Hand-over note after the visit to the campus and housing operator.

They want an outdoor delivery robot with an arm. It carries takeaway food and parcels over pavements, calls lifts itself and gets a light item out of its own locked bay, because couriers now lose their time at doors and lifts. They would take 200 a year.

**Size.** With the arm stowed, at most 850 mm long, 650 mm wide and 1,200 mm high, flag apart. The flag must reach at least 1.3 m, where drivers see it. It must turn round in a lift car 1,100 mm wide. Empty mass is at most 90 kg, the limit of their van racks.

**Cargo.** 20 kg and at least 50 litres. People will sit on the closed bay, so allow for 80 kg.

**Arm.** It handles 1 kg at any reach and grips things up to 50 mm thick. It presses lift buttons 0.9 to 1.2 m above the floor and 400 mm ahead of the robot. They have other tools, so the hand must come off at an ISO 9409-1-31.5-4-M5 face.

**Driving.** 5 km/h on the level, ramps of 1 in 10 and sills of 20 mm, all fully loaded. An emergency stop must halt it and hold it on the ramp.

**Duty.** Six hours per charge at a mean draw of 150 W. Their depots charge at 48 V.

**Weather.** It lives outdoors, rain and road spray included, from -10 to +40 °C. They ask for IP55.

**Money.** Works cost near €15,000 a robot. All tooling together may cost €150,000, since they won't commit beyond two years.

How it is built and who makes it are open.

**Design reasoning**

**1. What the loads come to**

The drawn parts come to 82 kg. With leads and stiffening I reckon with 85 kg empty, so 105 kg laden: 1,030 N, or 258 N a wheel on average.
- Ramp: 1,030 × 0.1 + 2% rolling drag = 124 N.
- Sill: a 250 mm tyre meets a 20 mm edge with a lever of √(125² − 105²) = 68 mm, so 258 × 0.068 = 17.5 N·m a wheel.
- Energy: 150 W × 6 h = 900 Wh. An old pack in the cold keeps about 0.8 × 0.8 of its charge, so 20 Ah would last only 4.1 h. Six hours need 900 / 0.64 / 48 = 29.3 Ah. The 48 V, 30 Ah pack holds 1,440 Wh.

**2. Turning in a lift: four driven, steered wheels**

- Two driven wheels and castors need 124 × 0.125 / 2 = 7.8 N·m each on the ramp, more than the 6 N·m of a 150 W hub motor. Four need 3.9.
- Four fixed wheels would have to skid round. At a grip of 0.8 that takes up to 0.8 × 1,030 × 0.205 = 169 N·m, or 24 N·m a wheel, more than the motor's peak of 20.
- Steered wheels roll. For a turn on the spot each stands at atan(205/224) = 42°, and the body sweeps a circle of about 820 mm.

At 130 rpm the tyres give 1.7 m/s. A standing wheel scrubs with about ⅔ × 0.8 × 258 × 0.03 = 4.1 N·m, and its steering servo gives 12.

**3. A corner that steers and springs**

A cast A356 swing arm reaches over each wheel. Two sealed 6005 bearings, 58 mm apart, carry the steering shaft, with a lip seal below. A folded S355 bracket, 10 mm thick, holds the axle from one side. When the wheel skids sideways, its upper bend sees (0.8 × 258 × 256 + 258 × 43) / (44 × 10²/6) = 87 MPa, against a yield of 355.

The damper works on a 214 mm lever and the wheel on 179 mm, so a 14 N/mm spring gives 14 × (214/179)² = 20 N/mm at the wheel. Travel is 22 mm up and 18 mm down.

**4. The arm stands ahead of the bay**

Shoulder to fingertips is 280 + 252 + 282 = 814 mm. Behind the bay, the arm would need over 1,030 mm to reach the buttons. At the front its shoulder is 112 mm behind the nose and 1,020 mm up, and the farthest button is 543 mm away.

Under the opening's rear edge the bay's floor is √(500² + 729²) = 884 mm away, out of reach. Low parcels therefore ride on a two-piece shelf, whose top lies at 454 mm and is 755 mm away there. It lifts out for tall bags.

Six axes can place the hand. A seventh, in the upper arm, turns the elbow's axis upright so that the arm folds flat over the roof.

**5. Three joint sizes**

The load alone asks 9.81 × 0.79 = 7.8 N·m of the shoulder. With the arm's own weight I estimate 32 N·m, to be tested.

| Joint | Motor × ratio × 75% | Lasting rating |
|---|---|---|
| Shoulder | 0.35 × 160 × 0.75 = 42 N·m | 34 |
| Base, arm roll, elbow | 0.21 × 120 × 0.75 = 18.9 | 16 |
| Forearm roll, wrist pitch, tool roll | 0.09 × 100 × 0.75 = 6.75 | 5.4 |

One size throughout fails: the middle set can't hold the shoulder, and the largest, 70 mm across, doesn't fit a 68 mm wrist. I estimate 15 N·m at the arm roll, 14 at the elbow and 4 at the wrist pitch. The shoulder's brake holds 51 N·m.

Flat strain wave gears keep the barrels at 68 and 82 mm and leave an 8 mm way for cables. The gripper's 200 N servo pushes two 18 mm levers on 56 mm links: 100 × 17.2 / 56 = 31 N a finger. It opens to 65 mm.

**6. A lid that people sit on**

A 3 mm aluminium plate on three 20 mm square tubes rests on six stops. 800 N in mid-span gives 800 × 366 / 4 = 73 N·m, or 38 MPa shared by three tubes and 115 MPa in one alone, against a yield of at least 170. The ASA skin floats on ten buttons, since it grows more than the plate. The lid weighs about 2.3 kg and asks 5 N·m. The 200 N push rod gives 200 × 0.063 = 12.5.

**7. Tool money decides the skin and castings**

Seven large shells as injection mouldings would need tools of perhaps €60,000 each, far over the budget. I vacuum form them from 3 mm ASA on one-sided moulds and rout them. That rules out moulded bosses, so printed PA12 carriers are bonded behind. The liner is rotationally moulded HDPE. Arm links are investment cast, and their seats, flanges and cheeks are machined. Injection is kept for small repeated pieces: joint caps, seam tongues and lid buttons.

The frame is laser-cut, folded S235, welded and powder coated. Six 18 mm aluminium posts carry the 5 mm top plate.

**8. Power, stop and cables**

The pack feeds a 30 A fuse and two contactors in series, then the wheel drivers and a 24 V converter for the arm. A separate 5 A fuse feeds the 12 V side. The stop button's two contacts open both coils and the drivers' enable line. The hub brakes then hold 4 × 8 / 0.125 = 256 N against 103 N of slope.

Each wheel's 8 mm lead hangs in a 152 mm bow, so that it bends gently over ±100° of steering. It has a plug on the wheel bracket.

**Bought**

Hub motors, tyres, steering servos, dampers, gears, arm motors and brakes, bearings, battery, computer, drivers, sensors, lid actuator and lock.

**Assembly**

1. Weld and coat the frame.
2. Build the four corners and pin them on with their dampers.
3. Fit posts, electronics, underbody, liner and wheels.
4. Add top plate, roof, side panels, end panels, shelf and lid.
5. Fit the pedestal plate and build the arm from the foot outward.
6. Fit radio, mast and battery; set the joints' zeros.

**Service**

The battery slides out behind a hatch with four screws. The arm unplugs at its foot. Plugs in the roof cover the panels' top screws.

**Check against the brief**

- Length: met, about 750 mm over the stop button.
- Width: met, 584 mm; the stowed elbow overhangs the left flank.
- Height: met, 1,062 mm. Flag: met, 1,486 mm.
- Lift car: met, 820 mm, but only at a creep. A tyre clears its arch at full bump up to 9° of lock; beyond that only 9 mm of bump are free.
- Mass: 85 kg estimated, 5 kg under the limit, to be weighed. The 30 Ah pack is about 9 kg of it.
- Cargo: 61 litres, met; 20 kg on the bay's floor to be tested. The shelf is meant for 10 kg only. The push rod's hanger and pin take 44 mm off the opening's left side.
- Sitter: missed. The lid's tubes hold on paper, but they end 25 mm short of the stops, where the 3 mm plate carries alone. Beside the bay the 5 mm top plate spans 501 mm between posts, in a strip 73 mm wide. 800 N in its middle gives 800 × 501 / 4 = 100 N·m, or 330 MPa against a yield of 195, and it may sag until it rests on the liner's flange. Both need stiffening for 80 kg on one side: a rail under the top plate along each side of the bay, its ends carried by the posts, which stand further in, and a thicker lid plate. I have to work out how the rails reach the posts past the leads, the light strips and the panels' carriers, and where hinges, lock and push rod sit under the thicker plate.
- Arm, 1 kg: 32 of 34 N·m at the shoulder and 15 of 16 at the arm roll, to be tested with the camera in its sealed housing. There is no reserve for more at full stretch. The shoulder's gear is rated for 28 N·m at 2,000 rpm over its full life, so I have to work out its life from the arm's daily cycle.
- Buttons and 50 mm grip: met, at most 543 of 814 mm away, and 65 mm open.
- Item out of the bay: from the shelf, at most 773 of 814 mm away under the opening's corners; the arm's path is to be tested.
- Tool face: met in its threads, bore and pin, but missed for changing tools on the robot. That is bench work, since the gripper must be opened and its drive taken out before the screws can be reached. The palm needs screws to its adapter that are reached from outside, and its lead and the camera's need plugs that part at the flange, so that the palm comes off whole and the adapter after it. I have to work out where the adapter's hollow rim can take such screws, and how a plug fits its 16 mm bore.
- 5 km/h: met, 6.1. Ramp: met, 3.9 of 6 N·m. Sill: 17.5 of 20 N·m peak, to be tested.
- Stop on the ramp: met on paper, to be tested.
- Six hours at 48 V: met from a new pack, 1,440 / 150 = 9.6 h. Not shown for an old one in the cold, since 0.64 × 9.6 = 6.1 h rests on two assumed factors; cold and ageing to be tested before release. The pack fits the tray: its 78 cells of 5 Ah, 13 by 6 and 21.7 mm thick, take 282 × 130 × 70 mm of a case of 360 × 150 × 110 mm.
- Charging: open. The socket takes 58 V and 10 A, but 13 cells in series need 13 × 4.2 = 54.6 V, so the buyer must say whether the depots' 48 V chargers reach that.
- IP55: intended for the bay, board covers and sealed units, to be tested. The outer shell only sheds rain, so radio, speaker and LED tapes are types rated IP65. Missed at the wrist camera, which is bare. It needs a light sealed housing, since its weight comes off the 2 N·m left at the shoulder and the 1 N·m at the arm roll. The camera has only 2 mm free to its bracket above, so I have to work out a longer bracket that still clears the folded arm.
- -10 to +40 °C: to be tested. Lithium cells mustn't be charged below 0 °C and the pack has no heater yet, so it needs one unless the depots are warm, which I have to ask.
- Volume: the processes suit 200 a year.
- Cost and tooling: not costed, so neither €15,000 a robot nor €150,000 of tools is shown; formed shells, folded steel and printed carriers serve them, but parts, labour and tools must be added up from quotes before release.

One more trade-off: a push rod with exactly 100 mm of stroke opens the lid 77°, not 80°. The wheel leads stay open: they may brush their surroundings in some poses, so their sheaths need a look after the first road test. A chafed lead can short or stop a wheel, so the leads must be rerouted to clear everything at all steering angles and spring travel. I have to work out each bow's length and the places of its clamps for that.

The model that follows doesn't yet have the rails, the thicker lid plate, the rerouted wheel leads, the camera's housing, or the palm's outside screws and plugs. Its release waits for all of them, and the rails, the lid plate and the wheel leads come first, since people could get hurt there.

design.py (build123d, millimetres) builds the pieces and their assembly, and ends with product, the parts list, where each made piece names the folder of its shop programs. Its other words: bodies: what moves as one, the first standing still; joins: how the copies of a body hold; joints: a tree, each at 0 in the pose drawn; stops: copies that meet at the end of a range; loops: pins that close a linkage; couples: gears, screws, belts and cables; rolls: how it runs on the floor; springs: their two ends; cables: drawn only; order: each copy with the way it comes from, and how far; show: about six seconds of the product at work; along: threaded on before the wire is fixed; bends: pressed aside as the other moves; carries: the load of its use; yearly: how many are made in a year; spec: the ratings, loads, sizes and flows of such a product; drives: what moves each axis; tools: tool points with their payload; tolerances: datums, sizes and fits that matter, by piece. Part 1 of 5:

FILE: design.py
"""Outdoor delivery robot: four steered hub-motor wheels, a locked cargo bay and a seven-axis arm on the roof."""
from collections import defaultdict, namedtuple
from contextlib import contextmanager
from functools import cache
from math import atan2, copysign, cos, degrees, dist, radians, sin, tan

from build123d import *


# Body
HALF_WIDTH, HALF_LENGTH = 268, 364
FLANK_BOW, END_BOW, CORNER = 6000, 1150, 52
WALL, SEAM, BOND, CARRIER_T, CARRIER_RIB = 3, 0.8, 0.1, 2.5, 16
BELLY, LIP, HEM, CREASE = 92, 257, 272, 295
DRAFT = 1
TUMBLEHOME = [(CREASE, 0), (500, 4), (705, 23.5)]  # height, and how far the wall leans in there
BROW, BAND_FOOT, BAND_TOP = 615, 636, 672
FRONT_SEAM, REAR_SEAM = -227, 272
FRONT_ARCH, REAR_ARCH = (-180, 136), (217, 117)  # centres of the wheel arches
SILL, SILL_CORNERS, TRIM_INSET = 110, (13, 6.5), 0.15
FACE_WIDTH, FACE_HEIGHT, FACE_Z = 464, 108, 441
LAMP_X, LAMP_PITCH, LAMP_PAD = 178, 19, 15
LAMP_ROWS = (4, 4, 3, 2)
LAMP_BOARD, LAMP_SCREWS, LAMP_PLUG = 96, 86, (-30, 28)
LAMP_COVER, LAMP_BACK, LAMP_SEAT, LAMP_DEPTH, LAMP_PORT = 103, -9, -18, -40, 10  # the mated plug stands 9.8 high, 6.6 short of the grommet
WINDOW_LAP, WINDOW_TAPE = 6, 1
EYE_Z, EYE_WIDTH, EYE_HEIGHT = 641, 146, 39
SPY_X, SPY_Z, SPY_D, SPY_HOLE = 125, 652, 16, 17.5
STRIP_HEIGHT, STRIP_INSET, STRIP_DEPTH, INDICATOR_X = 12, 20, 10, 160
EAVES, ROOF, PLINTH = 685, 720, 730
NOSE_HALF, NOSE_ROUND, WELL_X, WELL_BLEND = 156, 42, 94, 18
NOSE_RECESS = (99, 141, 6)  # half width, top and depth
TUB_TOP, WELL_OPENING = 277, 85
REAR_PORTS = {"stop": (0, 540), "switch": (-90, 400), "charge": (90, 400)}
PORT_D, PORT_HOLE = 22, 22.5  # IEC 60947-5-1 panel hole
MAST_AT, MAST_D, MAST_TIP, MAST_FOOT, PENNANT_TURN = (-215, 176), 10, 1486, 712, 38
PENNANT_H, PENNANT_T, SLEEVE_D, SLEEVE_WRAP = 108, 0.5, MAST_D + 0.2, 310
PENNANT = [(0, 0), (10, 0), (98, -24), (10, -PENNANT_H), (0, -PENNANT_H)]

# Frame
DECK_Z, DECK_T = 285.5, 2.5
FLOOR_Z = DECK_Z + DECK_T
TOP_Z, TOP_T = 692, 5
TOP_FACE = TOP_Z + TOP_T
TRAY_HALF, TRAY_Z, TRAY_T, TRAY_FRONT, TRAY_REAR = 82, 145, 1.5, -300, 346
BRACKET_T, CHEEK_T, CHEEK_GAP, CHEEK_FOOT, CHEEK_TOP = 3, 4, 38.6, 112, 384
GUSSET_T, GUSSET_GAP = 2, 28  # two gussets, their floor and the deck make a closed box from the tray to each support
BELLY_Y, BELLY_SCREW, FOOT_SCREW = 255, 45, 20
POST, POST_X, POST_YS = 18, 110, (-308, -190, 311)
PANEL_Y, PANEL_Z, PANEL_SCREWS = POST_YS[1] - POST / 2, 490, (-177, 177)
END_SCREW, FLANK_SCREW, CHEEK_SCREW, HEM_SCREW, HEM_TURN = (88, 314), (218, 60), (12, 370), 342, 9
CARRIER_TOP, ACCESS = EAVES - 1, 9  # the panels slide out under the eaves, and plugged holes reach their screws
TIE, TIE_T = (14, 32), 2
TONGUE_W = 30  # tongues from both panels lock each upright seam both ways; at the front seam they stand above the steering head
FLANK_TONGUES = {FRONT_SEAM: (395, 500, 600), REAR_SEAM: (315, 460, 600)}
END_TONGUES = {FRONT_SEAM: (430, 565), REAR_SEAM: (350, 565)}
SILL_SCREW, SILL_WASHER, SILL_WINDOW, SILL_WINDOW_X = 245, 1.6, (70, 48, 8), 252
SILL_WINDOW_Z = BELLY + WALL - 0.7 + SILL_WINDOW[1] / 2
HATCH_Z, HATCH_SCREWS, HATCH_OPENING = 200, (182, 100), (204, 134, 8)
BATTERY, BATTERY_REAR, BATTERY_GUIDES, BATTERY_PLUG = (150, 360, 110), 345, (30, 310), (44, 18)
DECK_PORT, CHEEK_CLAMP = (0, -232), (26, 372)

# Cargo bay and lid
LINER_HALF, LINER_FRONT, LINER_REAR, LINER_TOP = 182, -174, 298, TOP_Z - 3
MOUTH_INSET, MOUTH_REAR, NICHE, LINER_PORT, LINER_PORT_D = 15, 266, (18, 34), (-80, 610), 20
SHELF_Z, SHELF_T, SHELF = 452, 2, (348, 228)  # the gripper reaches the shelf under the whole opening
LINER_SCREWS = [(side * 120, y) for side in (-1, 1) for y in (-100, 230)]
BAY_HALF, BAY_FRONT, BAY_REAR = 165, -118, 248
RECESS_HALF, RECESS_FRONT, RECESS_REAR = 197, -148, 294
ROOF_SCREWS, SEALING_T = [(side * 183, y) for side in (-1, 1) for y in (-90, 70, 230)], 1  # six pillars hold the roof down, and the shut lid rests on them
LID_AXIS, LID_OPEN, HINGE_X, HINGE_SCREW_Y = (282, 710), 80, 110, -12
LID_FLOAT, LID_BUTTON_D = 1, 24
LID_BUTTONS = [(0, 226), (0, -20), *((side * x, y) for side in (-1, 1) for x, y in ((48, -96), (140, -96), (140, 20), (140, 140)))]
LID_RIB, LID_RIB_WALL, LID_RIB_LENGTH, LID_RIBS = 20, 1.5, 316, (-65, 70, 175)
RAM_RESERVE, BOLT_D = 3, 5.8  # with the lid on its stops the push rod has stroke left, so it pulls the play out of its pins
LID_FRAME_Z, RAM_EYE, HANGER_T, HANGER_FOOT = ROOF - WALL - LID_FLOAT - BRACKET_T, 24, 4, 31
LID_STOP = LID_FRAME_Z - TOP_FACE - WALL - SEALING_T
RAM_GRIP, RAM_HOLE = RAM_EYE + 2 * HANGER_T, 6.3
RAM_PIN = (6, RAM_GRIP + 0.6, 5, 0.8)  # diameter, grip, and diameter and width of the groove
DRAINS, DRAIN_D, LINER_PLUG_X = [(side * 188, y) for side in (-1, 1) for y in (-130, 276)], 9, 163.7
LUG_DROP, RAM_X, RAM_FOOT, RAM_HEAD_Y, STRIKER_Y, LOCK_Y, LOCK_THROW = 32, 140, (172, 532), 210, -114, -139, 10

# Running gear
TRACK, WHEELBASE, TYRE_D, TYRE_W, RIM_D, BEAD = 448, 410, 250, 66, 168, 22
AXLE_Z = TYRE_D / 2
TREAD_GROOVES = 28
TYRE_BORE = 164  # stretched onto the rim
RIM_PCD, RIM_SCREWS = 144, 4
AXLE_D, AXLE_FLATS, AXLE_END = 16, 13, 22
FORK_T, FORK_BEND, FORK_W, FORK_REACH, FORK_TOP, FORK_PCD = 10, 20, 44, 48, 266, 36
HEAD_FOOT, HEAD_SEAT, HEAD_TOP, HEAD_BORE, HEAD_FLANGE, SERVO_PCD = 276, 354, 364, 41, 66, 57
STEERING_FLAT, STEERING_DRIVE = 5.5, 15
STEERING_SEAL, LOWER_BEARING = (30, 47, 7), HEAD_FOOT + 8  # DIN 3760 AS under the lower bearing
LOCK_NUT = (25, 32, 38, 7)  # DIN 981 KM5: thread, face, outside, height
HEAD_CLAMP_Z, FORK_CLAMP_Z, CLAMP_T, HUB_LEAD = 333, 222, 1.5, 8
LOOP_LEAN = 30  # the clamps on steering head and wheel bracket lean toward the harness's loop
HUB_PLUG, HUB_PLUG_NOSE, HUB_PLUG_ZS = 12, (9, 9), (-26, -12, 8)  # the plug passes the bracket's axle hole and the axle nut
DECK_EDGE = TRACK / 2 - CHEEK_GAP / 2 - CHEEK_T
PIVOT, DAMPER_FOOT, DAMPER_HEAD = (26, 130), (158, 338), (20, 344)  # the damper lies square to its 214 mm lever
PIN_D, BOSS_W, CLEVIS_W = 10, 36, 22
PIVOT_PLAY = 1.2  # takes up plate, weld and powder; a wave washer, 0.25 thick and 2.2 free, keeps the pin quiet
PIVOT_GRIP = CHEEK_GAP + 2 * CHEEK_T + PIVOT_PLAY
DAMPER_GRIP, DAMPER_EYE = CLEVIS_W + 0.4, CHEEK_GAP - 1
# Drawn laden. A tyre clears its arch at full bump up to 9 degrees of lock, a turn of 1.5 m radius; in tighter turns the robot only creeps, and 9 mm are free
DROOP, BUMP = -5.8, 7  # 18 and 22 mm at the wheel
# Laden, the helper spring is closed and the main spring gives 180 N and 20 N/mm at the wheel; the bump rubber joins in 10 mm higher, at 380 N
SPRING_D, SPRING_WIRE, SPRING_FITTED, SPRING_FREE, SPRING_SEAT = 34, 4, 96, 122, 22
PISTON_Z, DAMPER_TUBE, BUMP_RUBBER = 42, 74, 29

# Pedestal
ARM_Y, ARM_Z, PLATE_T, PLATE_R = -252, 802, 6, 60
LEG_AT, LEG_D = (43, -27), 10
PORTAL_Y, PORTAL_T, PORTAL_HALF, PORTAL_LEG = 64, 20, 50, 20
PORTAL_X = PORTAL_HALF - PORTAL_LEG / 2
LEG_H = ARM_Z - PLATE_T - TOP_FACE
LIDAR, LIDAR_SCREWS = 65, (48, 36)
RISER, RISER_D, LIDAR_LEAD, ROOF_PORT = (14, PORTAL_Y), 16, (0, 45), 18  # the cables of arm and lidar come up here
RISER_LEADS = {"supply": (7.5, (2.9, 0)), "data": (4.5, (-4, -1.8)), "radio": (2.5, (-3.2, 3.8))}  # diameter and place
RADIO_SCREWS = [(-18, 80), (18, 80)]
ANTENNA_AT, RADIO_H = (8, 72), 76

# Arm
COLUMN, UPPER_ARM, ELBOW_OFFSET, FOREARM, FOREARM_OFFSET, WRIST_DROP, TOOL_ROLL_X = 218, 280, 40, 252, 19, 70, 34
SWING, FOLD = 3, 171  # base and elbow as stowed
FOOT_D, FOOT_H, FOOT_PCD, FOOT_FLANGE = 110, 114, 95, 10
FOOT_PORT, FOOT_PORT_D, FOOT_PIN_PCD = 24, 16, 80
SHOULDER_END, FOREARM_END = 122, 133
ROLL_LENGTH, RING_TOP, RING_SCREW_Z, SPIGOT = 43.5, 13.5, 9, 9
ROLL_STACK = ROLL_LENGTH + RING_TOP
DRUM_END = COLUMN - FOOT_H - ROLL_STACK
ELBOW_END = UPPER_ARM - SHOULDER_END - ROLL_STACK
WRIST_END = FOREARM - FOREARM_END - ROLL_STACK
FORK_HALF, OUTPUT_Z, SLOT, DRUM = 42, 24.5, (-25, 24), (-23.5, 23)
CAP_D, CAP_FLAT, CAP_SEAT, SNAP_Z, POCKET_D, WEB = 59, 29, 3, -7, 56, 4
BARREL_REAR = -24
WRIST_CLOCK, TOOL_CLOCK = 110, -65  # turn the joints' cable notches toward each other
# Sections of the links: along, aside, turn, width, height along the joint's axis, corner radius
SHOULDER_ROWS = [(0, 0, 0, 76, 84, 8), (13, 0, 0, 73, 84, 9), (28, 0, 0, 64, 84, 13), (46, 0, 0, 58, 81, 20),
                 (70, 0, 0, 66, 79, 30), (93, 0, 0, 77, 81, 37.5), (109, 0, 0, 81, 82, 40), (SHOULDER_END, 0, 0, 82, 82, 40.8)]
SHOULDER_ROOM = [(44, 0, 0, 49, 60, 24), (70, 0, 0, 57, 61, 28), (96, 0, 0, 62, 62, 30.5), (SHOULDER_END + 40, 0, 0, 63, 63, 31)]
ELBOW_ROWS = [(0, 0, -45, 76, 84, 8), (10, -9.5, -42, 74, 84, 9), (22, -19, -36, 71, 84, 13), (45, -32, -22, 72, 80, 24),
              (75, -39, -6, 80, 81, 37), (ELBOW_END, -ELBOW_OFFSET, 0, 82, 82, 40.8)]
ELBOW_ROOM = [(32, -51, 0, 18, 38, 8), (47, -43, 0, 46, 55, 22), (58, -ELBOW_OFFSET, 0, 59, 59, 29), (ELBOW_END + 50, -ELBOW_OFFSET, 0, 60, 60, 29.5)]
FOREARM_ROWS = [(0, 13, 0, 46, 43, 8), (24, 15, 0, 49, 43, 10), (48, 18, 0, 52, 44, 14), (76, 19, 0, 56, 51, 22),
                (106, 19, 0, 64, 63, 30.5), (FOREARM_END, FOREARM_OFFSET, 0, 68, 68, 33.8)]
FOREARM_ROOM = [(40, 18, 0, 44, 37, 11), (76, 19, 0, 50, 45, 19.5), (108, 19, 0, 52, 52, 23), (FOREARM_END + 40, 19, 0, 53, 53, 23.5)]
WRIST_ROWS = [(0, 0, 0, 66, 84, 3), (15, 0, 0, 65, 84, 4), (30, 0, 0, 62, 84, 9), (46, 0, 0, 62, 77, 22), (WRIST_END, 0, 0, 68, 68, 33.8)]
CABLE_WAY, ELBOW_ENTRY = 8, -45
STRAIGHT_WAY, ELBOW_WAY = (0, 24), (-33, 15)  # turn and slope of the cable ways

# Arm joints, along their axis from the output face
Gear = namedtuple("Gear", "size ratio spline length case")  # a flat strain wave set: flexspline's diameter, set's length, and the length of its case
Motor = namedtuple("Motor", "stator rotor stack torque lead")  # lead: the radius at which its cores pass the brake
Brake = namedtuple("Brake", "d length torque")
JointSize = namedtuple("JointSize", "name barrel drum reducer reducer_pcd output output_pcd output_screw flange_pcd pilot cup screws gear motor brake rating")
# Ratings: continuous and peak N m, degrees a second. Through a gear of 75% the motors give 18.9, 6.7 and 42 N m; the brakes hold 18, 10 and 51 N m
LARGE = JointSize("Large", 82, 76, 64, 57, 46, 34, 4, 73, 64, 70, 6, Gear(17, 120, 44, 12.5, 26), Motor(50, 32, 6, 0.21, 21.2), Brake(38, 11, 0.15), (16, 37, 120))
SMALL = JointSize("Small", 68, 66, 52, 45, 34, 26, 3, 60, 54, 58, 4, Gear(14, 100, 36, 11, 26), Motor(38, 24, 6, 0.09, 16.2), Brake(34, 11, 0.1), (5.4, 18, 180))
# The size 20 set bears 34 N m as a lasting load (28 at 2000 rpm for its rated life) and 64 at starts and stops
HEAVY = JointSize("Shoulder", 82, 76, 70, 62, 46, 34, 4, 73, 64, 70, 6, Gear(20, 160, 51, 14, 29), Motor(50, 32, 10, 0.35, 22), Brake(44, 14, 0.32), (34, 54, 120))
SEAL_Z, GEAR_Z = -4, -9  # the lip seal, then the 5 mm crossed roller bearing, lie ahead of the gear set
END_WINDING = 3  # the front winding lies in a relief of the reducer, the rear one under the stack's shoulder
BRAKE_EAR, SEAT_WALL, SHOULDER_COVER_H = 2.5, 2.5, 10.5
ROTOR_BEARING, STEERING_BEARING = (15, 17.9, 24, 5), (25, 32, 47, 12)  # 6802 and 6005: bore, race, outside, width
SHAFT_D, SHAFT_FLAT, ROTOR_SEAT, TUBE_D, TUBE_HEAD, TUBE_THREAD, TUBE_END = 14, 6.4, 17, 10, 16, 14, 9.6
TUBE_SHOULDER, TUBE_THREAD_ZS, TUBE_RELIEF = -1.5, (-3.5, -10.5), 12.4  # M14 x 1, with a DIN 76 relief
TUBE_SOCKET, TUBE_SOCKET_Z, TUBE_PILOT, TUBE_PILOT_Z = 8.1, -1.5, 8.3, -3  # for an 8 mm ISO 2936 key
DRIVER_D, DRIVER_PCD, BOARD_T, STUD = 50, 43, 1.6, 6
ENCODER_GAP, SHAFT_GAP = 2, 5.5  # from the board to the optical ring, and to the rotor shaft's end
MAGNET_BORE, MAGNET_D, MAGNET_GAP = 9.65, 18, 1.6  # the output's magnet ring, whose face covers its sensor, and its gap to the board
ENCODER_BORE, ENCODER_HUB, ENCODER_PLAY = 12.5, 2, 0.04  # the optical ring's bore and length, and the room for its bond on the rotor shaft
CARTRIDGE, CARTRIDGE_RIM = 33, (36, 1.5)  # the shoulder's long rotor goes in from behind, through this bore, once the fork is on
PLUG_RADIUS, PLUG_ANGLES = 17.3, {"motor": 0, "bus in": 120, "bus out": 240}
BUS_LEAD, CAMERA_LEAD = 4, 2.6
LEAD_IN, PRESS = 0.5, 0.02  # chamfer at a seat, and interference of a bearing ring
CASE_PIN, OUTPUT_PIN, PIN_DEPTH = 3, 5, 5.5  # dowels clock each housing, reducer and output
TIGHT, SLIDING = {3: 2.98, 5: 4.98}, {3: 3.03, 5: 5.03}  # reamed holes for dowels
PIN_POSITION, JIG_POSITION = 0.04, 0.05  # zone of a dowel's hole from the mill, and from a jig

# Hand
FLANGE_Z, FLANGE_PCD, FLANGE_BORE, FLANGE_PIN = 16, 31.5, 20, 5  # ISO 9409-1-31.5-4-M5
CAMERA_DROP, CAMERA_PLATE, CAMERA_BACK, CAMERA_Z = 54, 2, -15, -14.5
ADAPTER_H, ADAPTER_SCREWS = 20, (36, 15)
LEAD_Z, LEAD_PORT, ADAPTER_HOLLOW = 12, 8, (46, 64, 17.5)
PALM_W, PALM_H, PALM_SIDE, PALM_NOSE, PALM_GAP, PALM_FLOOR = 64, 48, 94, 119, 14.4, 2
PALM_SCREWS, PALM_MOUNTS = [(14, 9), (36, 9), (14, -9)], [(76, 7), (76, -9)]
COVER_SCREWS = [(58, -26), (58, 26), (84, -27), (84, 27)]
PALM_DRAINS = [(7, -24), (7, 24), (103, 0)]
FLANGE_PORT, FLANGE_BACK, ADAPTER_BORE, GROMMET_SPREAD, GROMMET_SQUEEZE = 12, 7.5, 16, 1.4, 0.6
TUBE_LEADS = {BUS_LEAD: -1.3, CAMERA_LEAD: 2.1}  # where each lead lies in the cable tubes
CRANK_AT, GUIDE_AT, LINK, LEVER, LINK_T, FINGER_T, FINGER_PIN = (99, 24), (113, 11), 56, 18, 6, 16, 3
OPEN, SHUT = 28, -6.4
LEVER_TURN = -101  # lever to link
GRIP_STROKE = LEVER * (cos(radians(OPEN + LEVER_TURN)) - cos(radians(SHUT + LEVER_TURN)))

# Electronics on their plate: centre, then width, height and depth
Unit = namedtuple("Unit", "at size")
UNITS = {"computer": Unit((-72, 105), (124, 100, 52)), "left driver": Unit((84, -120), (130, 80, 32)),
         "right driver": Unit((-84, -120), (130, 80, 32)), "arm converter": Unit((-112, -12), (74, 74, 32)),
         "logic converter": Unit((118, -12), (64, 64, 30)), "fuse block": Unit((0, -12), (64, 50, 30))}
DECK_ROW = -286
DECK_UNITS = {"main fuse": Unit((72, DECK_ROW), (36, 44, 40)), "first contactor": Unit((14, DECK_ROW), (36, 44, 48)),
              "second contactor": Unit((-44, DECK_ROW), (36, 44, 48)), "resistor": Unit((-90, DECK_ROW), (36, 18, 16))}
CONTROL_AT, CONTROL_BOARD, CONTROL_SCREWS, CONTROL_LIFT = (86, 105), (100, 70), (90, 60), 8

CONTROL_PLUGS = {"12 V in": (-44, -13), "drives CAN": (-38.5, -28), "computer CAN": (-45, 16), "stop button": (-24.5, -28), "contactors": (-2.5, -28),
                 "lid actuator": (24, 28), "lock": (-36, 28), "left lamp": (21, -28), "right lamp": (32, -28), "LED tape": (39, -16)}
# Where each lead passes the cover's seal, and its diameter
CONTROL_LEADS = {"12 V in": (-40, 5.5), "computer CAN": (-34, 3), "drives CAN": (-28, 4.5), "lock": (-22, 3.5), "stop button": (-16, 4.5), "contactors": (0, 4.5),
                 "lid actuator": (15, 3.5), "left lamp": (23, 3), "right lamp": (32, 3), "LED tape": (40, 3)}
CONTROL_SLOT, CONTROL_SLOT_Z, GASKET_GAP, GASKET_T = (92, 10), 25, 1, 1.5
CLEARANCE = {2.5: 2.9, 3: 3.4, 4: 4.5, 5: 5.5, 6: 6.6}
PITCH = {2.5: 0.45, 3: 0.5, 4: 0.7, 5: 0.8, 6: 1, 8: 1.25, 14: 1, 16: 1.5, 22: 1.5, 25: 1.5}
CLINCH = {4: 5.4, 5: 6.4}  # holes for self-clinching nuts
CUT, KEEP = Mode.SUBTRACT, Mode.INTERSECT
FAR = 900


# ---------------------------------------------------------------- features

def polar(radius, angle, about=(0, 0)):
    return about[0] + radius * cos(radians(angle)), about[1] + radius * sin(radians(angle))


def circle_of(pcd, count):
    """Evenly spaced places that straddle the x axis."""
    return [polar(pcd / 2, (k + 0.5) * 360 / count) for k in range(count)]


def corners_of(wide, high, about=(0, 0)):
    return [(about[0] + i * wide / 2, about[1] + j * high / 2) for i in (-1, 1) for j in (-1, 1)]


def pair(x, y):
    return [(-x, y), (x, y)]


def along_x(x, y=0):
    """A frame whose z runs along x."""
    return Pos(x, y) * Rot(0, 90, 0)


def rod(d, start, end, at=((0, 0),), on=Plane.XY, mode=Mode.ADD):
    with BuildSketch(on.offset(start)) as sketch:
        with Locations(*at):
            Circle(d / 2)
    extrude(sketch.sketch, end - start, dir=on.z_dir, mode=mode)


def holes(d, start, end, at=((0, 0),), on=Plane.XY):
    rod(d, start, end, at, on, CUT)


def pad(wide, high, start, end, at=((0, 0),), radius=0, on=Plane.XY, mode=Mode.ADD):
    with BuildSketch(on.offset(start)) as sketch:
        with Locations(*at):
            if radius == high / 2:
                SlotOverall(wide, high)
            elif radius:
                RectangleRounded(wide, high, radius)
            else:
                Rectangle(wide, high)
    extrude(sketch.sketch, end - start, dir=on.z_dir, mode=mode)


def block(xs, ys, zs, radius=0, mode=Mode.ADD):
    pad(abs(xs[1] - xs[0]), abs(ys[1] - ys[0]), *zs, [(sum(xs) / 2, sum(ys) / 2)], radius, mode=mode)


def outline(corners, on=Plane.XY):
    """A sketch through corners (u, v), or (u, v, radius) where they are rounded."""
    with BuildSketch(on) as sketch:
        Polygon(*[corner[:2] for corner in corners], align=None)
        for u, v, radius in (corner for corner in corners if len(corner) == 3):
            fillet(sketch.vertices().sort_by_distance((u, v, 0))[0], radius)
    return sketch.sketch


def prism(corners, start, end, on=Plane.XY, mode=Mode.ADD):
    extrude(outline(corners, on.offset(start)), end - start, dir=on.z_dir, mode=mode)


def turned(corners, on=Plane.XY, mode=Mode.ADD):
    """Revolves corners (radius, height) about the plane's normal."""
    revolve(outline(corners, Plane(on.origin, on.x_dir, -on.y_dir)), Axis(on.origin, on.z_dir), mode=mode)


def countersunk(d, depth, at, on):
    """Holes for ISO 10642 screws whose heads lie flush with the plane."""
    rim, bore = 1.12 * d + 0.02, CLEARANCE[d] / 2
    for place in at:
        turned([(0, 1), (rim + 1, 1), (bore, bore - rim), (bore, -depth), (0, -depth)], Plane(on.location * Pos(*place)), CUT)


def fold(thick, radius, base, rise, ys):
    """Sheet that lies on z = 0 from x = -base, and is bent up at x = 0."""
    prism([(-base, 0), (0, 0, radius + thick), (0, rise), (-thick, rise), (-thick, thick, radius), (-base, thick)], -ys[1], -ys[0], Plane.XZ)


def flat_bore(d, flat, start, end):
    with BuildSketch(Plane.XY.offset(start)) as sketch:
        Circle(d / 2)
        with Locations((flat + d / 2, 0)):
            Rectangle(d, d, mode=CUT)
    extrude(sketch.sketch, end - start, mode=CUT)


def hexagon(flats, start, end, mode=Mode.ADD):
    prism([polar(flats / 2 / cos(radians(30)), 60 * k) for k in range(6)], start, end, mode=mode)


def ridges(part):
    faces, found = defaultdict(list), []
    for face in part.faces():
        for edge in face.edges():
            faces[edge].append(face)
    for edge, beside in faces.items():
        one, other = (face.normal_at(edge @ 0.5) for face in (beside[0], beside[-1]))
        if one.get_angle(other) > 5 and not part.solid().is_inside(edge @ 0.5 + (one - other).normalized() * 0.3):
            found.append(edge)
    return found


def edges_at(part, z):
    return [e for e in part.edges() if abs(e.bounding_box().min.Z - z) < 0.01 and abs(e.bounding_box().max.Z - z) < 0.01]


# ---------------------------------------------------------------- body

def plan(inset, z):
    """The body from above: bowed ends and flanks, round corners."""
    with BuildSketch(Plane.XY.offset(z)) as sketch:
        Rectangle(FAR, FAR)
        for side in (-1, 1):
            with Locations((side * (FLANK_BOW - HALF_WIDTH), 0)):
                Circle(FLANK_BOW - inset, mode=KEEP)
            with Locations((0, side * (END_BOW - HALF_LENGTH))):
                Circle(END_BOW - inset, mode=KEEP)
        fillet([v for v in sketch.vertices() if abs(v.Y) > 1], CORNER - inset)
    return sketch.sketch


def tuck(z):
    return (CREASE - z) * tan(radians(DRAFT))


@cache
def hull(inset):
    with BuildPart() as part:
        loft([plan(inset + lean, z) for z, lean in TUMBLEHOME])
        loft([plan(inset + tuck(z), z) for z in (BELLY - 30, CREASE)])
    return part.part


def skin(xs, ys, zs, outside=0, inside=WALL):
    block(xs, ys, zs)
    add(hull(outside), mode=KEEP)
    add(hull(inside), mode=CUT)


@cache
def on_skin(start, way):
    """A frame on the body's outside, where a line from within leaves it: z outward, y upward."""
    place, normal = max(hull(0).solid().find_intersection_points(Axis(start, way)), key=lambda hit: hit[0].dot(Vector(way)))
    return Plane(place, Vector(0, 0, 1).cross(normal), normal).location


def brow(lift, mode):
    """The band is deeper across the front, and sweeps up round the corners."""
    half = [(210, BROW + lift, 90), (248, BAND_FOOT + lift, 12), (300, BAND_FOOT + lift), (300, FAR)]
    prism(half + [(-x, *rest) for x, *rest in half[::-1]], 0, FAR, Plane.XZ, mode)


def arches(top, bottom, mode):
    """All that lies below a line over both wheels and down between them."""
    front, rear = top - FRONT_ARCH[1], top - REAR_ARCH[1]
    toe, heel = (radius + 0.6 * (SILL - bottom) for radius in SILL_CORNERS)
    left, right = FRONT_ARCH[0] + front, REAR_ARCH[0] - rear
    prism([(-FAR, 0), (-FAR, top), (left, top, front), (left, bottom, toe), (right, bottom, heel), (right, top, rear), (FAR, top), (FAR, 0)], 0, FAR, Plane.YZ, mode)


def lamp_grid():
    """The thirteen lamps of one cheek, with the two tall columns at +x."""
    return [((1.5 - column) * LAMP_PITCH, (row - 1.5) * LAMP_PITCH) for row, count in enumerate(LAMP_ROWS) for column in range(count)]


def lamp_frame(side):
    return on_skin((side * LAMP_X, 0, FACE_Z), (0, -1, 0)) * Rot(0, 0, 0 if side > 0 else -90)


def make_front_panel():
    with BuildPart() as part:
        skin((-FAR, FAR), (-FAR, FRONT_SEAM - SEAM), (HEM, BAND_TOP))
        brow(0, CUT)
        pad(FACE_WIDTH + SEAM, FACE_HEIGHT + SEAM, 0, FAR, [(0, FACE_Z)], 22, Plane.XZ, CUT)
    return part.part


def make_rear_panel():
    with BuildPart() as part:
        skin((-FAR, FAR), (REAR_SEAM + SEAM, FAR), (HEM, BAND_FOOT))
        holes(PORT_HOLE, 0, -FAR, REAR_PORTS.values(), Plane.XZ)
    return part.part


@cache
def make_left_panel():
    with BuildPart() as part:
        skin((0, FAR), (FRONT_SEAM, REAR_SEAM), (BELLY, BAND_FOOT))
        arches(HEM, SILL, CUT)
    return part.part


def make_right_panel():
    return mirror(make_left_panel(), Plane.YZ)


@cache
def make_left_arch_trim():
    with BuildPart() as part:
        skin((0, FAR), (FRONT_SEAM, REAR_SEAM), (BELLY - 5, CREASE - 5), TRIM_INSET, WALL + TRIM_INSET)
        arches(HEM - SEAM / 2, SILL - SEAM / 2, KEEP)
        arches(LIP, BELLY + 2, CUT)
    return part.part


def make_right_arch_trim():
    return mirror(make_left_arch_trim(), Plane.YZ)


def make_front_band():
    with BuildPart() as part:
        skin((-FAR, FAR), (-FAR, FRONT_SEAM - SEAM / 2), (BROW - 5, BAND_TOP))
        brow(SEAM / 2, KEEP)
        pad(EYE_WIDTH + 1, EYE_HEIGHT + 1, 0, FAR, [(0, EYE_Z)], (EYE_HEIGHT + 1) / 2, Plane.XZ, CUT)
        holes(SPY_HOLE, 0, FAR, [(SPY_X, EYE_Z)], Plane.XZ)
    return part.part


def make_rear_band():
    with BuildPart() as part:
        skin((-FAR, FAR), (-FRONT_SEAM + SEAM / 2, FAR), (BAND_FOOT + SEAM / 2, BAND_TOP))
        holes(SPY_HOLE, 0, -FAR, [(0, SPY_Z)], Plane.XZ)
    return part.part


def make_side_band():
    with BuildPart() as part:
        skin((0, FAR), (FRONT_SEAM, -FRONT_SEAM), (BAND_FOOT + SEAM / 2, BAND_TOP))
        holes(SPY_HOLE, 0, FAR, [(0, SPY_Z)], Plane.YZ)
    return part.part


def make_face_window():
    with BuildPart() as part:
        skin((-FAR, FAR), (-FAR, FRONT_SEAM), (CREASE + 5, BROW))
        pad(FACE_WIDTH, FACE_HEIGHT, 0, FAR, [(0, FACE_Z)], 22, Plane.XZ, KEEP)
        lamps = [(lamp_frame(side) * Pos(x, y, -WALL / 2)).position for side in (-1, 1) for x, y in lamp_grid()]
        pad(LAMP_PAD + 1, LAMP_PAD + 1, 0, FAR, [(p.X, p.Z) for p in lamps], 3.5, Plane.XZ, CUT)
    return part.part


def window_lap(lap, inside):
    with BuildPart() as part:
        skin((-FAR, FAR), (-FAR, FRONT_SEAM), (CREASE + 5, BROW), WALL, inside)
        for grow, mode in ((lap, KEEP), (-lap, CUT)):
            pad(FACE_WIDTH + 2 * grow, FACE_HEIGHT + 2 * grow, 0, FAR, [(0, FACE_Z)], 22 + grow, Plane.XZ, mode)
    return part.part


def make_window_seal():  # bonds and seals the window's seam from behind
    return window_lap(WINDOW_LAP, WALL + WINDOW_TAPE)


def make_lamp_lens():
    with BuildPart() as part:
        pad(78, 78, -7, -5, radius=4)
        pad(LAMP_PAD, LAMP_PAD, -5, 0, lamp_grid(), 3.5)
    return part.part


@cache
def make_left_lamp_housing():  # ties the face window to the panel
    face = Plane(lamp_frame(1))
    with BuildPart() as part:
        pad(LAMP_COVER, FACE_HEIGHT + 40, LAMP_BACK, 0, radius=5, on=face)
        pad(84, 84, -14, LAMP_BACK, radius=4, on=face)
        rod(9, LAMP_SEAT, LAMP_BACK, corners_of(LAMP_SCREWS, LAMP_SCREWS), face)
        add(hull(WALL + BOND), mode=KEEP)
        add(window_lap(WINDOW_LAP + 0.5, WALL + WINDOW_TAPE + BOND), mode=CUT)
        pad(78.6, 78.6, -7, 0, radius=4, on=face, mode=CUT)
        pad(73, 73, LAMP_SEAT, 0, radius=4, on=face, mode=CUT)
        holes(2.3, LAMP_SEAT, -8.5, corners_of(LAMP_SCREWS, LAMP_SCREWS), face)
    return part.part


def make_right_lamp_housing():
    return mirror(make_left_lamp_housing(), Plane.YZ)


def make_lamp_board():
    with BuildPart() as part:
        pad(LAMP_BOARD, LAMP_BOARD, 0, BOARD_T)
        holes(3.2, 0, BOARD_T, corners_of(LAMP_SCREWS, LAMP_SCREWS))
    return part.part


def make_lamp_cover():  # its four wells clamp the board, and its rim the gasket
    board, wells, room = LAMP_SEAT - BOARD_T, corners_of(LAMP_SCREWS, LAMP_SCREWS), LAMP_COVER - 4
    with BuildPart() as part:
        pad(LAMP_COVER, LAMP_COVER, LAMP_DEPTH, LAMP_BACK - GASKET_GAP, radius=4)
        pad(room, room, LAMP_DEPTH + 2, LAMP_BACK, radius=2, mode=CUT)
        rod(10, LAMP_DEPTH, board - 1, wells)
        rod(7, board - 1, board, wells)
        holes(6.5, LAMP_DEPTH, board - 3, wells)
        holes(3.3, LAMP_DEPTH, board, wells)
        holes(LAMP_PORT, LAMP_DEPTH, board, [LAMP_PLUG])
    return part.part


def make_end_carrier():  # bonded behind panel and band
    x, y = END_SCREW
    with BuildPart() as part:
        skin((-x - 8, x + 8), (-FAR, 0), (BROW - 14, BAND_TOP - 3), 0, WALL + CARRIER_T)
        skin((-x - 6, x + 6), (-FAR, 0), (BROW - 3, BROW), 0, CARRIER_RIB)
        pad(12, 32, BROW - 3, BAND_TOP - 3, pair(x, -y - 16))
        add(hull(WALL + BOND), mode=KEEP)
        pad(12, 18, BAND_TOP - 12, CARRIER_TOP, pair(x, -y - 3))
        pad(EYE_WIDTH + 2, EYE_HEIGHT + 9, 0, FAR, [(0, EYE_Z + 1)], 18, Plane.XZ, CUT)
        holes(3.3, CARRIER_TOP - 14, CARRIER_TOP, pair(x, -y))
        holes(3.3, y, y + 16, pair(x, EYE_Z), Plane.XZ)
    return part.part


def make_flank_carrier():
    x, y = FLANK_SCREW
    with BuildPart() as part:
        skin((0, FAR), (-y - 8, y + 8), (BAND_FOOT - 12, BAND_FOOT + 20), 0, WALL + CARRIER_T)
        skin((0, FAR), (-y - 6, y + 6), (BAND_FOOT, BAND_FOOT + 3), 0, CARRIER_RIB)
        pad(40, 12, BAND_FOOT, BAND_FOOT + 20, [(x + 14, -y), (x + 14, y)])
        add(hull(WALL + BOND), mode=KEEP)
        pad(12, 12, BAND_FOOT + 20, CARRIER_TOP, [(x, -y), (x, y)])
        holes(3.3, CARRIER_TOP - 14, CARRIER_TOP, [(x, -y), (x, y)])
        holes(SPY_D + 8, 0, FAR, [(0, SPY_Z)], Plane.YZ)
    return part.part


def hem_frames():
    """The front panel's two bosses, turned about the centre of its bow."""
    centre = END_BOW - HALF_LENGTH
    return [Pos(0, centre) * Rot(0, 0, side * HEM_TURN) * Pos(0, -centre) for side in (-1, 1)]


def hem_screws():
    x, y, _ = (hem_frames()[0] * Pos(0, -HEM_SCREW)).position
    return corners_of(2 * x, 2 * y)


def make_hem_carrier():
    with BuildPart() as part:
        skin((-30, 30), (-FAR, 0), (FLOOR_Z, FLOOR_Z + 30), 0, WALL + CARRIER_T)
        pad(12, 32, FLOOR_Z, FLOOR_Z + 19, [(0, -HEM_SCREW - 10)])
        add(hull(WALL + BOND), mode=KEEP)
        holes(3.3, FLOOR_Z, FLOOR_Z + 16, [(0, -HEM_SCREW)])
    return part.part


def make_seam_tie():  # bonded behind a seam
    with BuildPart() as part:
        pad(*TIE, 0, TIE_T, radius=3)
    return part.part


def make_seam_tongue():  # solvent-welded behind one panel; its tapered tip slides behind the next
    with BuildPart() as part:
        prism([(-20, 0), (14, 0), (14, WALL - 1.4), (2, WALL), (-20, WALL)], -TONGUE_W / 2, TONGUE_W / 2, Plane.XZ)
        fillet(part.edges().filter_by(Axis.Z), 3)
    return part.part


def make_sill_boss():  # bonded behind the skirt; its foot is screwed to the underbody's floor
    floor, half, top = BELLY + WALL, SILL_WINDOW[0] / 2 - 4, SILL + 29
    with BuildPart() as part:
        prism([(SILL_SCREW - 7, floor), (HALF_WIDTH, floor), (HALF_WIDTH, top), (SILL_SCREW + 12, top), (SILL_SCREW + 4, SILL), (SILL_SCREW - 7, SILL)], -8, 8, Plane.XZ)
        add(hull(WALL + 1), mode=KEEP)
        with BuildPart():
            skin((0, FAR), (-half, half), (SILL + 1, top), WALL + BOND, WALL + CARRIER_T)
        holes(3.3, floor, SILL, [(SILL_SCREW, 0)])
    return part.part


def make_flank_boss():
    y, z = CHEEK_SCREW
    back = TRACK / 2 + CHEEK_GAP / 2 + CHEEK_T
    with BuildPart() as part:
        skin((0, FAR), (-40, 40), (z - 25, z + 25), WALL + BOND, WALL + CARRIER_T)
        rod(18, back, HALF_WIDTH - 2 * WALL + 1, [(y, z)], Plane.YZ)
        holes(3.3, back, back + 13.5, [(y, z)], Plane.YZ)
    return part.part


def light_guide(xs, ys):
    with BuildPart() as part:
        extrude(plan(STRIP_INSET, 0), STRIP_HEIGHT)
        extrude(plan(STRIP_INSET + STRIP_DEPTH, 0), STRIP_HEIGHT, mode=CUT)
        block(xs, ys, (0, STRIP_HEIGHT), mode=KEEP)
    return part.part


def make_end_light_strip():
    return light_guide((-INDICATOR_X, INDICATOR_X), (-FAR, 0))


def make_side_light_strip():
    return light_guide((0, FAR), (FRONT_SEAM, -FRONT_SEAM))


def make_indicator_lens():
    return light_guide((INDICATOR_X + SEAM / 2, FAR), (-FAR, FRONT_SEAM - SEAM / 2))


def wheel_well(grow):
    """The room in which the rear left wheel steers."""
    y, z = -FRONT_ARCH[0], FRONT_ARCH[1]
    reach, middle = LIP - z + grow, WHEELBASE / 2
    with BuildPart() as part:
        with BuildSketch(Plane.XY.offset(TUB_TOP)) as sweep_room:
            add(outline([(NOSE_HALF + 2, 420), (NOSE_HALF + 2, middle + 122, 20), (WELL_X + 2, middle + 62, 70),
                         (WELL_X + 2, middle - 62, 70), (215, 25), (340, 25), (340, 420)]))
            offset(amount=grow, kind=Kind.INTERSECTION)
        extrude(sweep_room.sketch, TUB_TOP - 60, dir=(0, 0, -1))
        draft(part.faces().filter_by(Axis.Z, reverse=True), Plane.XY.offset(TUB_TOP), 1.5)
        prism([(y - reach - 3, 50), (y - reach + 3, LIP + grow, reach), (FAR, LIP + grow), (FAR, 50)], 0, FAR, Plane.YZ, KEEP)
        ceiling = [e for e in ridges(part) if e.bounding_box().max.Z > z and e.bounding_box().min.X < 200 and e.center().Y < 410]
        fillet(ceiling, WELL_BLEND + grow)
    return part.part


@cache
def tub(inset):
    with BuildPart() as part:
        extrude(plan(WALL + 3 * BOND + inset, BELLY - 10), CREASE - BELLY + 5)
        draft(part.faces().filter_by(Axis.Z, reverse=True), Plane.XY.offset(CREASE), -DRAFT)
        split(bisect_by=Plane.XY.offset(BELLY + inset))
        well = wheel_well(inset)
        for each in (well, well.mirror(Plane.YZ), well.mirror(Plane.XZ), well.rotate(Axis.Z, 180)):
            add(each, mode=CUT)
        fillet([e for e in edges_at(part, BELLY + inset) if abs(e.center().X) < 1], NOSE_ROUND - inset)
        fillet(ridges(part), 8 - inset)
        behind = part.part.moved(Pos(0, NOSE_RECESS[2], 0))
        with BuildPart(mode=CUT) as recess:
            floor, middle = 16 - HALF_LENGTH, BELLY + NOSE_ROUND
            for depth in (-14, 2):
                half, top, corner = (size - 2.4 * depth for size in (*NOSE_RECESS[:2], 8))
                with BuildSketch(Plane.XZ.offset(-floor - depth - 1.08 * inset)):
                    add(outline([(-half, 60), (-half, top, corner), (half, top, corner), (half, 60)]))
            loft()
            split(bisect_by=Plane.XY.offset(middle))
            section, bend = recess.faces().sort_by(Axis.Z)[0], Axis((0, floor + NOSE_ROUND + 2, middle), (1, 0, 0))
            loft([section.rotate(bend, angle) for angle in range(0, 120, 15)])
            add(behind, mode=CUT)
    return part.part


def well_openings():
    """The tyres rise through these, close inside the tub's wall"""
    inside = plan(2 * WALL + 1.2, 0)
    with BuildPart() as part:
        with BuildSketch(Plane.XY.offset(LIP - 40)) as sketch:
            with Locations(*corners_of(TRACK - WELL_OPENING + 40, WHEELBASE)):
                RectangleRounded(WELL_OPENING + 40, 2 * WELL_OPENING, 42)
            add(inside, mode=KEEP)
            fillet([v for v in sketch.vertices() if abs(v.X) > TRACK / 2], 20)
        extrude(amount=50)
    return part.part


def make_underbody():
    with BuildPart() as part:
        add(tub(0))
        add(tub(WALL), mode=CUT)
        split(bisect_by=Plane.XY.offset(TUB_TOP), keep=Keep.BOTTOM)
        add(well_openings(), mode=CUT)
        for side in (-1, 1):  # the sill bosses enter here
            pad(*SILL_WINDOW[:2], side * SILL_WINDOW_X, side * FAR, [(0, SILL_WINDOW_Z)], SILL_WINDOW[2], Plane.YZ, CUT)
        pad(*HATCH_OPENING[:2], -300, -FAR, [(0, HATCH_Z)], HATCH_OPENING[2], Plane.XZ, CUT)  # battery hatch
        holes(7, BELLY, BELLY + WALL, belly_screws() + pair(SILL_SCREW, 0) + [(0, -180), (0, 180)])  # screws and two drains
        holes(ACCESS + 2, LIP - 5, TUB_TOP, hem_screws())
    return part.part


def belly_screws():
    middle, foot = (TRAY_HALF + DECK_EDGE) / 2, GUSSET_GAP / 2 + FOOT_SCREW
    return [(side * x, side * y) for side in (1, -1) for x, y in ((middle, -foot), (middle, foot), *pair(BELLY_SCREW, BELLY_Y - FOOT_SCREW))]


def pedestal_outline(radius, half, rear, on):
    with BuildSketch(on) as sketch:
        with BuildLine():
            ThreePointArc((-radius, 0), (0, -radius), (radius, 0))
            FilletPolyline((radius, 0), (radius, 20), (half, rear), (-half, rear), (-radius, 20), (-radius, 0), radius=radius - 52)
        make_face()
    return sketch.sketch


@cache
def roof_form(inset):
    top, floor = ROOF - inset, TOP_FACE + WALL - inset
    with BuildPart() as part:
        extrude(plan(STRIP_INSET - 1.5 + inset, EAVES - 10), top - EAVES + 10, taper=12)
        fillet(edges_at(part, top), 18 - inset)
        with BuildPart() as plinth:
            extrude(pedestal_outline(62 - inset, 60 - inset, 86 - inset, Plane.XY.offset(top).shift_origin((0, ARM_Y, top))), PLINTH - ROOF, dir=(0, 0, 1))
            draft(plinth.faces().filter_by(Axis.Z, reverse=True), Plane.XY.offset(ROOF), 12)
        fillet(edges_at(part, PLINTH - inset), 7 - inset)
        with BuildPart(mode=CUT) as recess:  # takes the lid
            block((-RECESS_HALF - inset, RECESS_HALF + inset), (RECESS_FRONT - inset, RECESS_REAR + inset), (floor, PLINTH), 24 + inset)
            draft(recess.faces().filter_by(Axis.Z, reverse=True), Plane.XY.offset(TOP_FACE + WALL), -5)
        fillet(edges_at(part, floor), 2 + inset)
        plinth_foot, recess_rim = max(part.faces().filter_by(Axis.Z), key=lambda f: len(f.inner_wires())).inner_wires().sort_by(SortBy.LENGTH)
        fillet(plinth_foot.edges(), 1 + inset)
        fillet(recess_rim.edges(), 7 - inset)
    return part.part


def on_pedestal(places):
    return [(x, ARM_Y + y) for x, y in places]


def hinge_screws():
    return [(side * HINGE_X + x, LID_AXIS[0] + HINGE_SCREW_Y) for side in (-1, 1) for x in (-20, 20)]

def make_roof():
    with BuildPart() as part:
        add(roof_form(0))
        add(roof_form(WALL), mode=CUT)
        split(bisect_by=Plane.XY.offset(EAVES))
        block((-BAY_HALF, BAY_HALF), (BAY_FRONT, BAY_REAR), (EAVES, FAR), 14, CUT)
        pad(LIDAR + 1, LIDAR + 1, EAVES, FAR, [(0, ARM_Y)], 8, mode=CUT)
        pad(2 * PORTAL_HALF + 3, PORTAL_T + 3, EAVES, FAR, [(0, ARM_Y + PORTAL_Y)], 3.5, mode=CUT)
        holes(LEG_D + 1, EAVES, FAR, on_pedestal(pair(*LEG_AT)))
        holes(17, EAVES, FAR, [MAST_AT])
        holes(5.5, EAVES, FAR, ROOF_SCREWS)
        holes(9, EAVES, FAR, hinge_screws())  # take the hinges' spacers
        holes(ACCESS, TOP_FACE, FAR, carrier_screws())
        holes(DRAIN_D + 0.2, EAVES, FAR, DRAINS)
    return part.part


@cache
def lid_form(inset):
    with BuildPart() as part:
        gap = 3.5 + inset
        block((gap - RECESS_HALF, RECESS_HALF - gap), (RECESS_FRONT + gap, RECESS_REAR - gap), (ROOF - 20, ROOF - inset), 24 - gap)
        draft(part.faces().filter_by(Axis.Z, reverse=True), Plane.XY.offset(ROOF - 10), 5)
        fillet(edges_at(part, ROOF - inset), 6 - inset)
    return part.part


def make_lid():
    with BuildPart() as part:
        add(lid_form(0))
        add(lid_form(WALL), mode=CUT)
        split(bisect_by=Plane.XY.offset(ROOF - 10))
    return part.part


def lug_frames():
    """The push rod's two lugs and the lock's striker, under the lid."""
    return (*(Pos(RAM_X + x, RAM_HEAD_Y, LID_FRAME_Z) * Rot(180, 0, 0) for x in (BRACKET_T - RAM_GRIP / 2, RAM_GRIP / 2)),
            Pos(0, STRIKER_Y, LID_FRAME_Z) * Rot(0, 0, -90) * Rot(180, 0, 0))


LUG_SCREWS = [(-18, -8), (-18, 8)]


def lid_screws():
    leaves = [(side * HINGE_X + x, LID_AXIS[0] + HINGE_SCREW_Y) for side in (-1, 1) for x in (-5.5, 5.5)]
    return leaves + [tuple((frame * Pos(*at)).position)[:2] for frame in lug_frames() for at in LUG_SCREWS]


def make_lid_frame():  # a closed plate, so that the bay stays shut without the skin
    with BuildPart() as part:
        block((-BAY_HALF - 21, BAY_HALF + 21), (BAY_FRONT - 16, BAY_REAR + 15), (0, BRACKET_T), 20)
        pad(24, 30, 0, BRACKET_T, pair(HINGE_X, LID_AXIS[0] - 20), 3)
        countersunk(3, BRACKET_T, lid_screws(), Plane.XY.offset(BRACKET_T))
        holes(LID_BUTTON_D + 0.4, 0, BRACKET_T, LID_BUTTONS[:1])  # the lid is fixed here, and grows freely in the other holes
        pad(LID_BUTTON_D + 0.4, LID_BUTTON_D + 4, 0, BRACKET_T, LID_BUTTONS[1:2], LID_BUTTON_D / 2 - 1, mode=CUT)
        holes(LID_BUTTON_D + 4, 0, BRACKET_T, LID_BUTTONS[2:])
    return part.part


def make_lid_rib():  # bonded under the frame, it carries a sitter to the stops
    bore = LID_RIB - 2 * LID_RIB_WALL
    with BuildPart() as part:
        pad(LID_RIB, LID_RIB, -LID_RIB_LENGTH / 2, LID_RIB_LENGTH / 2)
        pad(bore, bore, -LID_RIB_LENGTH / 2, LID_RIB_LENGTH / 2, mode=CUT)
    return part.part


def make_lid_button():  # solvent-welded to the lid, it holds the frame and slides on it
    r, top, t = LID_BUTTON_D / 2, BRACKET_T + LID_FLOAT, CARRIER_T
    with BuildPart() as part:
        turned([(0, top), (r - 0.1, top), (r, 0), (r + 6, 0), (r + 6, -t), (r - t + 0.1, -t), (r - t, top - t, 0.5), (0, top - t)])
    return part.part


def make_lid_foam():  # seals between frame and lid
    with BuildPart() as part:
        for grow, mode in ((13, Mode.ADD), (5, CUT)):
            block((-BAY_HALF - grow, BAY_HALF + grow), (BAY_FRONT - grow, BAY_REAR + grow), (0, GASKET_T), 5 + grow, mode)
    return part.part


def make_lid_gasket():  # its skirt covers the joint of roof and top plate, and the lid squeezes its bulb by 2.5
    height, skirt = LID_FRAME_Z - TOP_FACE - WALL + 2.5, -WALL - TOP_T + 0.5
    with BuildPart() as part:
        for grow, zs, mode in ((12, (0, height), Mode.ADD), (2, (2, height), CUT), (0, (skirt, 0), Mode.ADD), (-1.5, (skirt, 2), CUT)):
            block((-BAY_HALF - grow, BAY_HALF + grow), (BAY_FRONT - grow, BAY_REAR + grow), zs, 14 + grow, mode)
    return part.part


def make_drain_tube():  # flush with the floor of the lid's gutter, from each corner down into a wheel well
    return ring(DRAIN_D - 2, DRAIN_D, TUB_TOP - TOP_FACE - WALL, 0)


def make_pedestal_seal():  # closes the roof between the portal's legs
    with BuildPart() as part:
        pad(2 * (PORTAL_HALF - PORTAL_LEG), PORTAL_T + 3, 0, WALL, radius=1)
        holes(ROOF_PORT, 0, WALL, [(RISER[0], RISER[1] - PORTAL_Y)])
    return part.part


def lid_angle(half):
    with BuildPart() as part:
        fold(BRACKET_T, BRACKET_T, 26, LUG_DROP + 9, (-half, half))
        fillet(part.edges().filter_by(Axis.X).group_by(Axis.Z)[-1], 10)
        holes(3, 0, BRACKET_T, LUG_SCREWS)
    return part.part


def make_lid_lug():
    with BuildPart() as part:
        add(lid_angle(14))
        holes(RAM_HOLE, -BRACKET_T, 0, [(0, LUG_DROP)], Plane.YZ)
    return part.part


def make_lid_striker():  # the bolt's taper draws the window's lower edge down to 0.1 under its shank
    wide, high = 10, 8
    with BuildPart() as part:
        add(lid_angle(16))
        pad(wide, high, -BRACKET_T, 0, [(0, LUG_DROP + BOLT_D / 2 + 0.1 - high / 2)], 2, Plane.YZ, CUT)
    return part.part


HANGER_SCREWS, HANGER_DROP = [(-22, -11), (-22, 11)], TOP_Z - RAM_FOOT[1]
HANGER_FLOOR = HANGER_DROP + 14


def make_push_rod_hanger():  # a stirrup that holds the pin on both sides of the eye
    t, floor, lip = HANGER_T, HANGER_FLOOR, HANGER_DROP - 8
    with BuildPart() as part:
        prism([(-HANGER_FOOT, 0), (0, 0, 2 * t), (0, floor - t, t), (RAM_EYE, floor - t, t), (RAM_EYE, lip), (RAM_EYE + t, lip),
               (RAM_EYE + t, floor, 2 * t), (-t, floor, 2 * t), (-t, t, t), (-HANGER_FOOT, t)], -20, 20, Plane.XZ)
        holes(4, 0, t, HANGER_SCREWS)
        holes(RAM_HOLE, -t, RAM_EYE + t, [(0, HANGER_DROP)], Plane.YZ)
    return part.part


def liner_section(z, inset, rear=LINER_REAR, niche=True):
    """The liner from above; the niche in its left wall takes the foot of the push rod's hanger."""
    x, front, back, corner = LINER_HALF - inset, LINER_FRONT + inset, rear - inset, 28 - inset
    y, deep, half = RAM_FOOT[0], NICHE[0], NICHE[1] - inset * tan(radians(22.5))
    wall = [(x, y - half - deep, 6 + inset), (x + deep, y - half, 22 - inset), (x + deep, y + half, 22 - inset), (x, y + half + deep, 6 + inset)]
    return outline([(-x, back, corner), (-x, front, corner), (x, front, corner), *wall * niche, (x, back, corner)], Plane.XY.offset(z))


def liner_form(inset):
    floor, ledge, top = FLOOR_Z + inset, SHELF_Z - WALL + inset, LINER_TOP - inset
    with BuildPart() as part:
        loft([liner_section(ledge, inset + 2.5), liner_section(top, inset)], ruled=True)
        fillet(edges_at(part, ledge), 5 - inset)
        fillet(edges_at(part, top), 6 - inset)
        loft([liner_section(floor, inset + 16, niche=False), liner_section(ledge, inset + 14.5, niche=False)], ruled=True)
        fillet(edges_at(part, floor), 10 - inset)
        holes(80 + 2 * inset, -FAR, FAR, [(y, FLOOR_Z - 36) for y in (-10, 134)], Plane.YZ)  # beads stiffen the floor
    return part.part


def make_cargo_liner():  # 61 litres
    with BuildPart() as part:
        add(liner_form(0))
        add(liner_form(WALL), mode=CUT)
        extrude(liner_section(LINER_TOP, MOUTH_INSET, MOUTH_REAR), WALL, dir=(0, 0, -1), mode=CUT)
        holes(LINER_PORT_D, 0, FAR, [LINER_PORT], Plane.YZ)
        holes(7, FLOOR_Z, FLOOR_Z + WALL, LINER_SCREWS)
        for side in (-1, 1):
            holes(ACCESS, 0, side * FAR, [(side * CHEEK_SCREW[0], CHEEK_SCREW[1])], Plane.YZ)
    return part.part


def make_liner_gasket():  # under the top plate; the liner's flange squeezes it by a third, and the gutter's screws stand outside it
    with BuildPart() as part:
        for inset, mode in ((MOUTH_INSET - 8.5, Mode.ADD), (MOUTH_INSET - 0.5, CUT)):
            extrude(liner_section(0, inset, MOUTH_REAR), 1.5 * (TOP_Z - LINER_TOP), dir=(0, 0, -1), mode=mode)
    return part.part


def make_cargo_shelf():  # two halves carry low parcels within the arm's reach, and lift out for tall bags
    with BuildPart() as part:
        pad(*SHELF, 0, SHELF_T, radius=21)
        holes(24, 0, SHELF_T, pair(130, 0))
    return part.part


def make_battery_hatch():
    with BuildPart() as part:
        pad(200, 130, 0, BRACKET_T, radius=6)
        holes(CLEARANCE[5], 0, BRACKET_T, corners_of(*HATCH_SCREWS))
    return part.part


def make_mast_socket():
    floor, top = MAST_FOOT - TOP_FACE, 45
    with BuildPart() as part:
        turned([(0, 0), (7.5, 0), (8, 0.5), (8, top - 1.5), (6.5, top), (5.6, top), (5.1, top - 0.5), (5.1, floor), (0, floor)])
        holes(8, 0, floor)
    return part.part


def make_pennant():
    sleeve = [(0, PENNANT_T + SLEEVE_D / 2)]
    with BuildPart() as part:
        rod(SLEEVE_D + 2 * PENNANT_T, 0, PENNANT_H, sleeve, Plane.XZ)
        holes(SLEEVE_D, 0, PENNANT_H, sleeve, Plane.XZ)
        prism([*sleeve, polar(20, -90, *sleeve), polar(20, 270 - SLEEVE_WRAP, *sleeve)], 0, PENNANT_H, Plane.XZ, CUT)
        prism(PENNANT, 0, PENNANT_T)
    return part.part


# ---------------------------------------------------------------- frame

def post_places():
    return [place for y in POST_YS for place in pair(POST_X, y)]


DECK_SCREWS = [(unit.at[0], DECK_ROW + side * (unit.size[0] / 2 + 7)) for unit in DECK_UNITS.values() for side in (-1, 1)]


def make_deck():
    with BuildPart() as part:
        extrude(plan(10, 0), DECK_T)
        pad(200, WHEELBASE, 0, DECK_T, pair(DECK_EDGE + 100, 0), mode=CUT)
        pad(160, 170, 0, DECK_T, corners_of(TRACK + 10, WHEELBASE), 30, mode=CUT)
        pad(120, 170, 0, DECK_T, [(0, -40), (0, 170)], 30, mode=CUT)
        holes(30, 0, DECK_T, [DECK_PORT])
        holes(CLINCH[5], 0, DECK_T, LINER_SCREWS)
        holes(CLINCH[4], 0, DECK_T, DECK_SCREWS)
        holes(CLEARANCE[6], 0, DECK_T, post_places())
        holes(5.5, 0, DECK_T, hem_screws())
    return part.part


SOCKET_Y = BATTERY_REAR - BATTERY[1] - 15


def make_battery_tray():
    rise, inner = DECK_Z - TRAY_Z, TRAY_HALF - TRAY_T
    with BuildPart() as part:
        prism([(-TRAY_HALF, rise), (-TRAY_HALF, 0, 2 * TRAY_T), (TRAY_HALF, 0, 2 * TRAY_T), (TRAY_HALF, rise), (inner, rise),
               (inner, TRAY_T, TRAY_T), (-inner, TRAY_T, TRAY_T), (-inner, rise)], -TRAY_REAR, -TRAY_FRONT, Plane.XZ)
        pad(210, 90, -FAR, FAR, pair(155, rise - 58), 25, Plane.YZ, CUT)
        holes(CLEARANCE[4], 0, TRAY_T, pair(30, SOCKET_Y))
    return part.part


def make_battery_guide():
    side, top, wall = BATTERY[0] / 2 + 0.8, TRAY_Z + TRAY_T + BATTERY[2] + 0.8, TRAY_HALF - TRAY_T
    with BuildPart() as part:
        prism([(side, top - 70, 2), (wall, top - 70), (wall, DECK_Z), (52, DECK_Z), (52, top, 4), (side, top, 3)], 0, BRACKET_T)
    return part.part


def make_hatch_frame():
    with BuildPart() as part:
        block((-100, 100), (-68, DECK_Z - HATCH_Z), (0, BRACKET_T), 3)
        block((-78, 78), (TRAY_Z + TRAY_T - HATCH_Z, 60), (0, BRACKET_T), 2, CUT)
        holes(CLINCH[5], 0, BRACKET_T, corners_of(*HATCH_SCREWS))
    return part.part


def make_gusset():
    half = (DECK_EDGE - TRAY_HALF) / 2
    with BuildPart() as part:
        fold(GUSSET_T, GUSSET_T, 30, DECK_Z - BELLY - WALL, (-half, half))
        holes(50, -GUSSET_T, 0, [(0, 104)], Plane.YZ)
        holes(CLINCH[5], 0, GUSSET_T, [(-FOOT_SCREW, 0)])
    return part.part
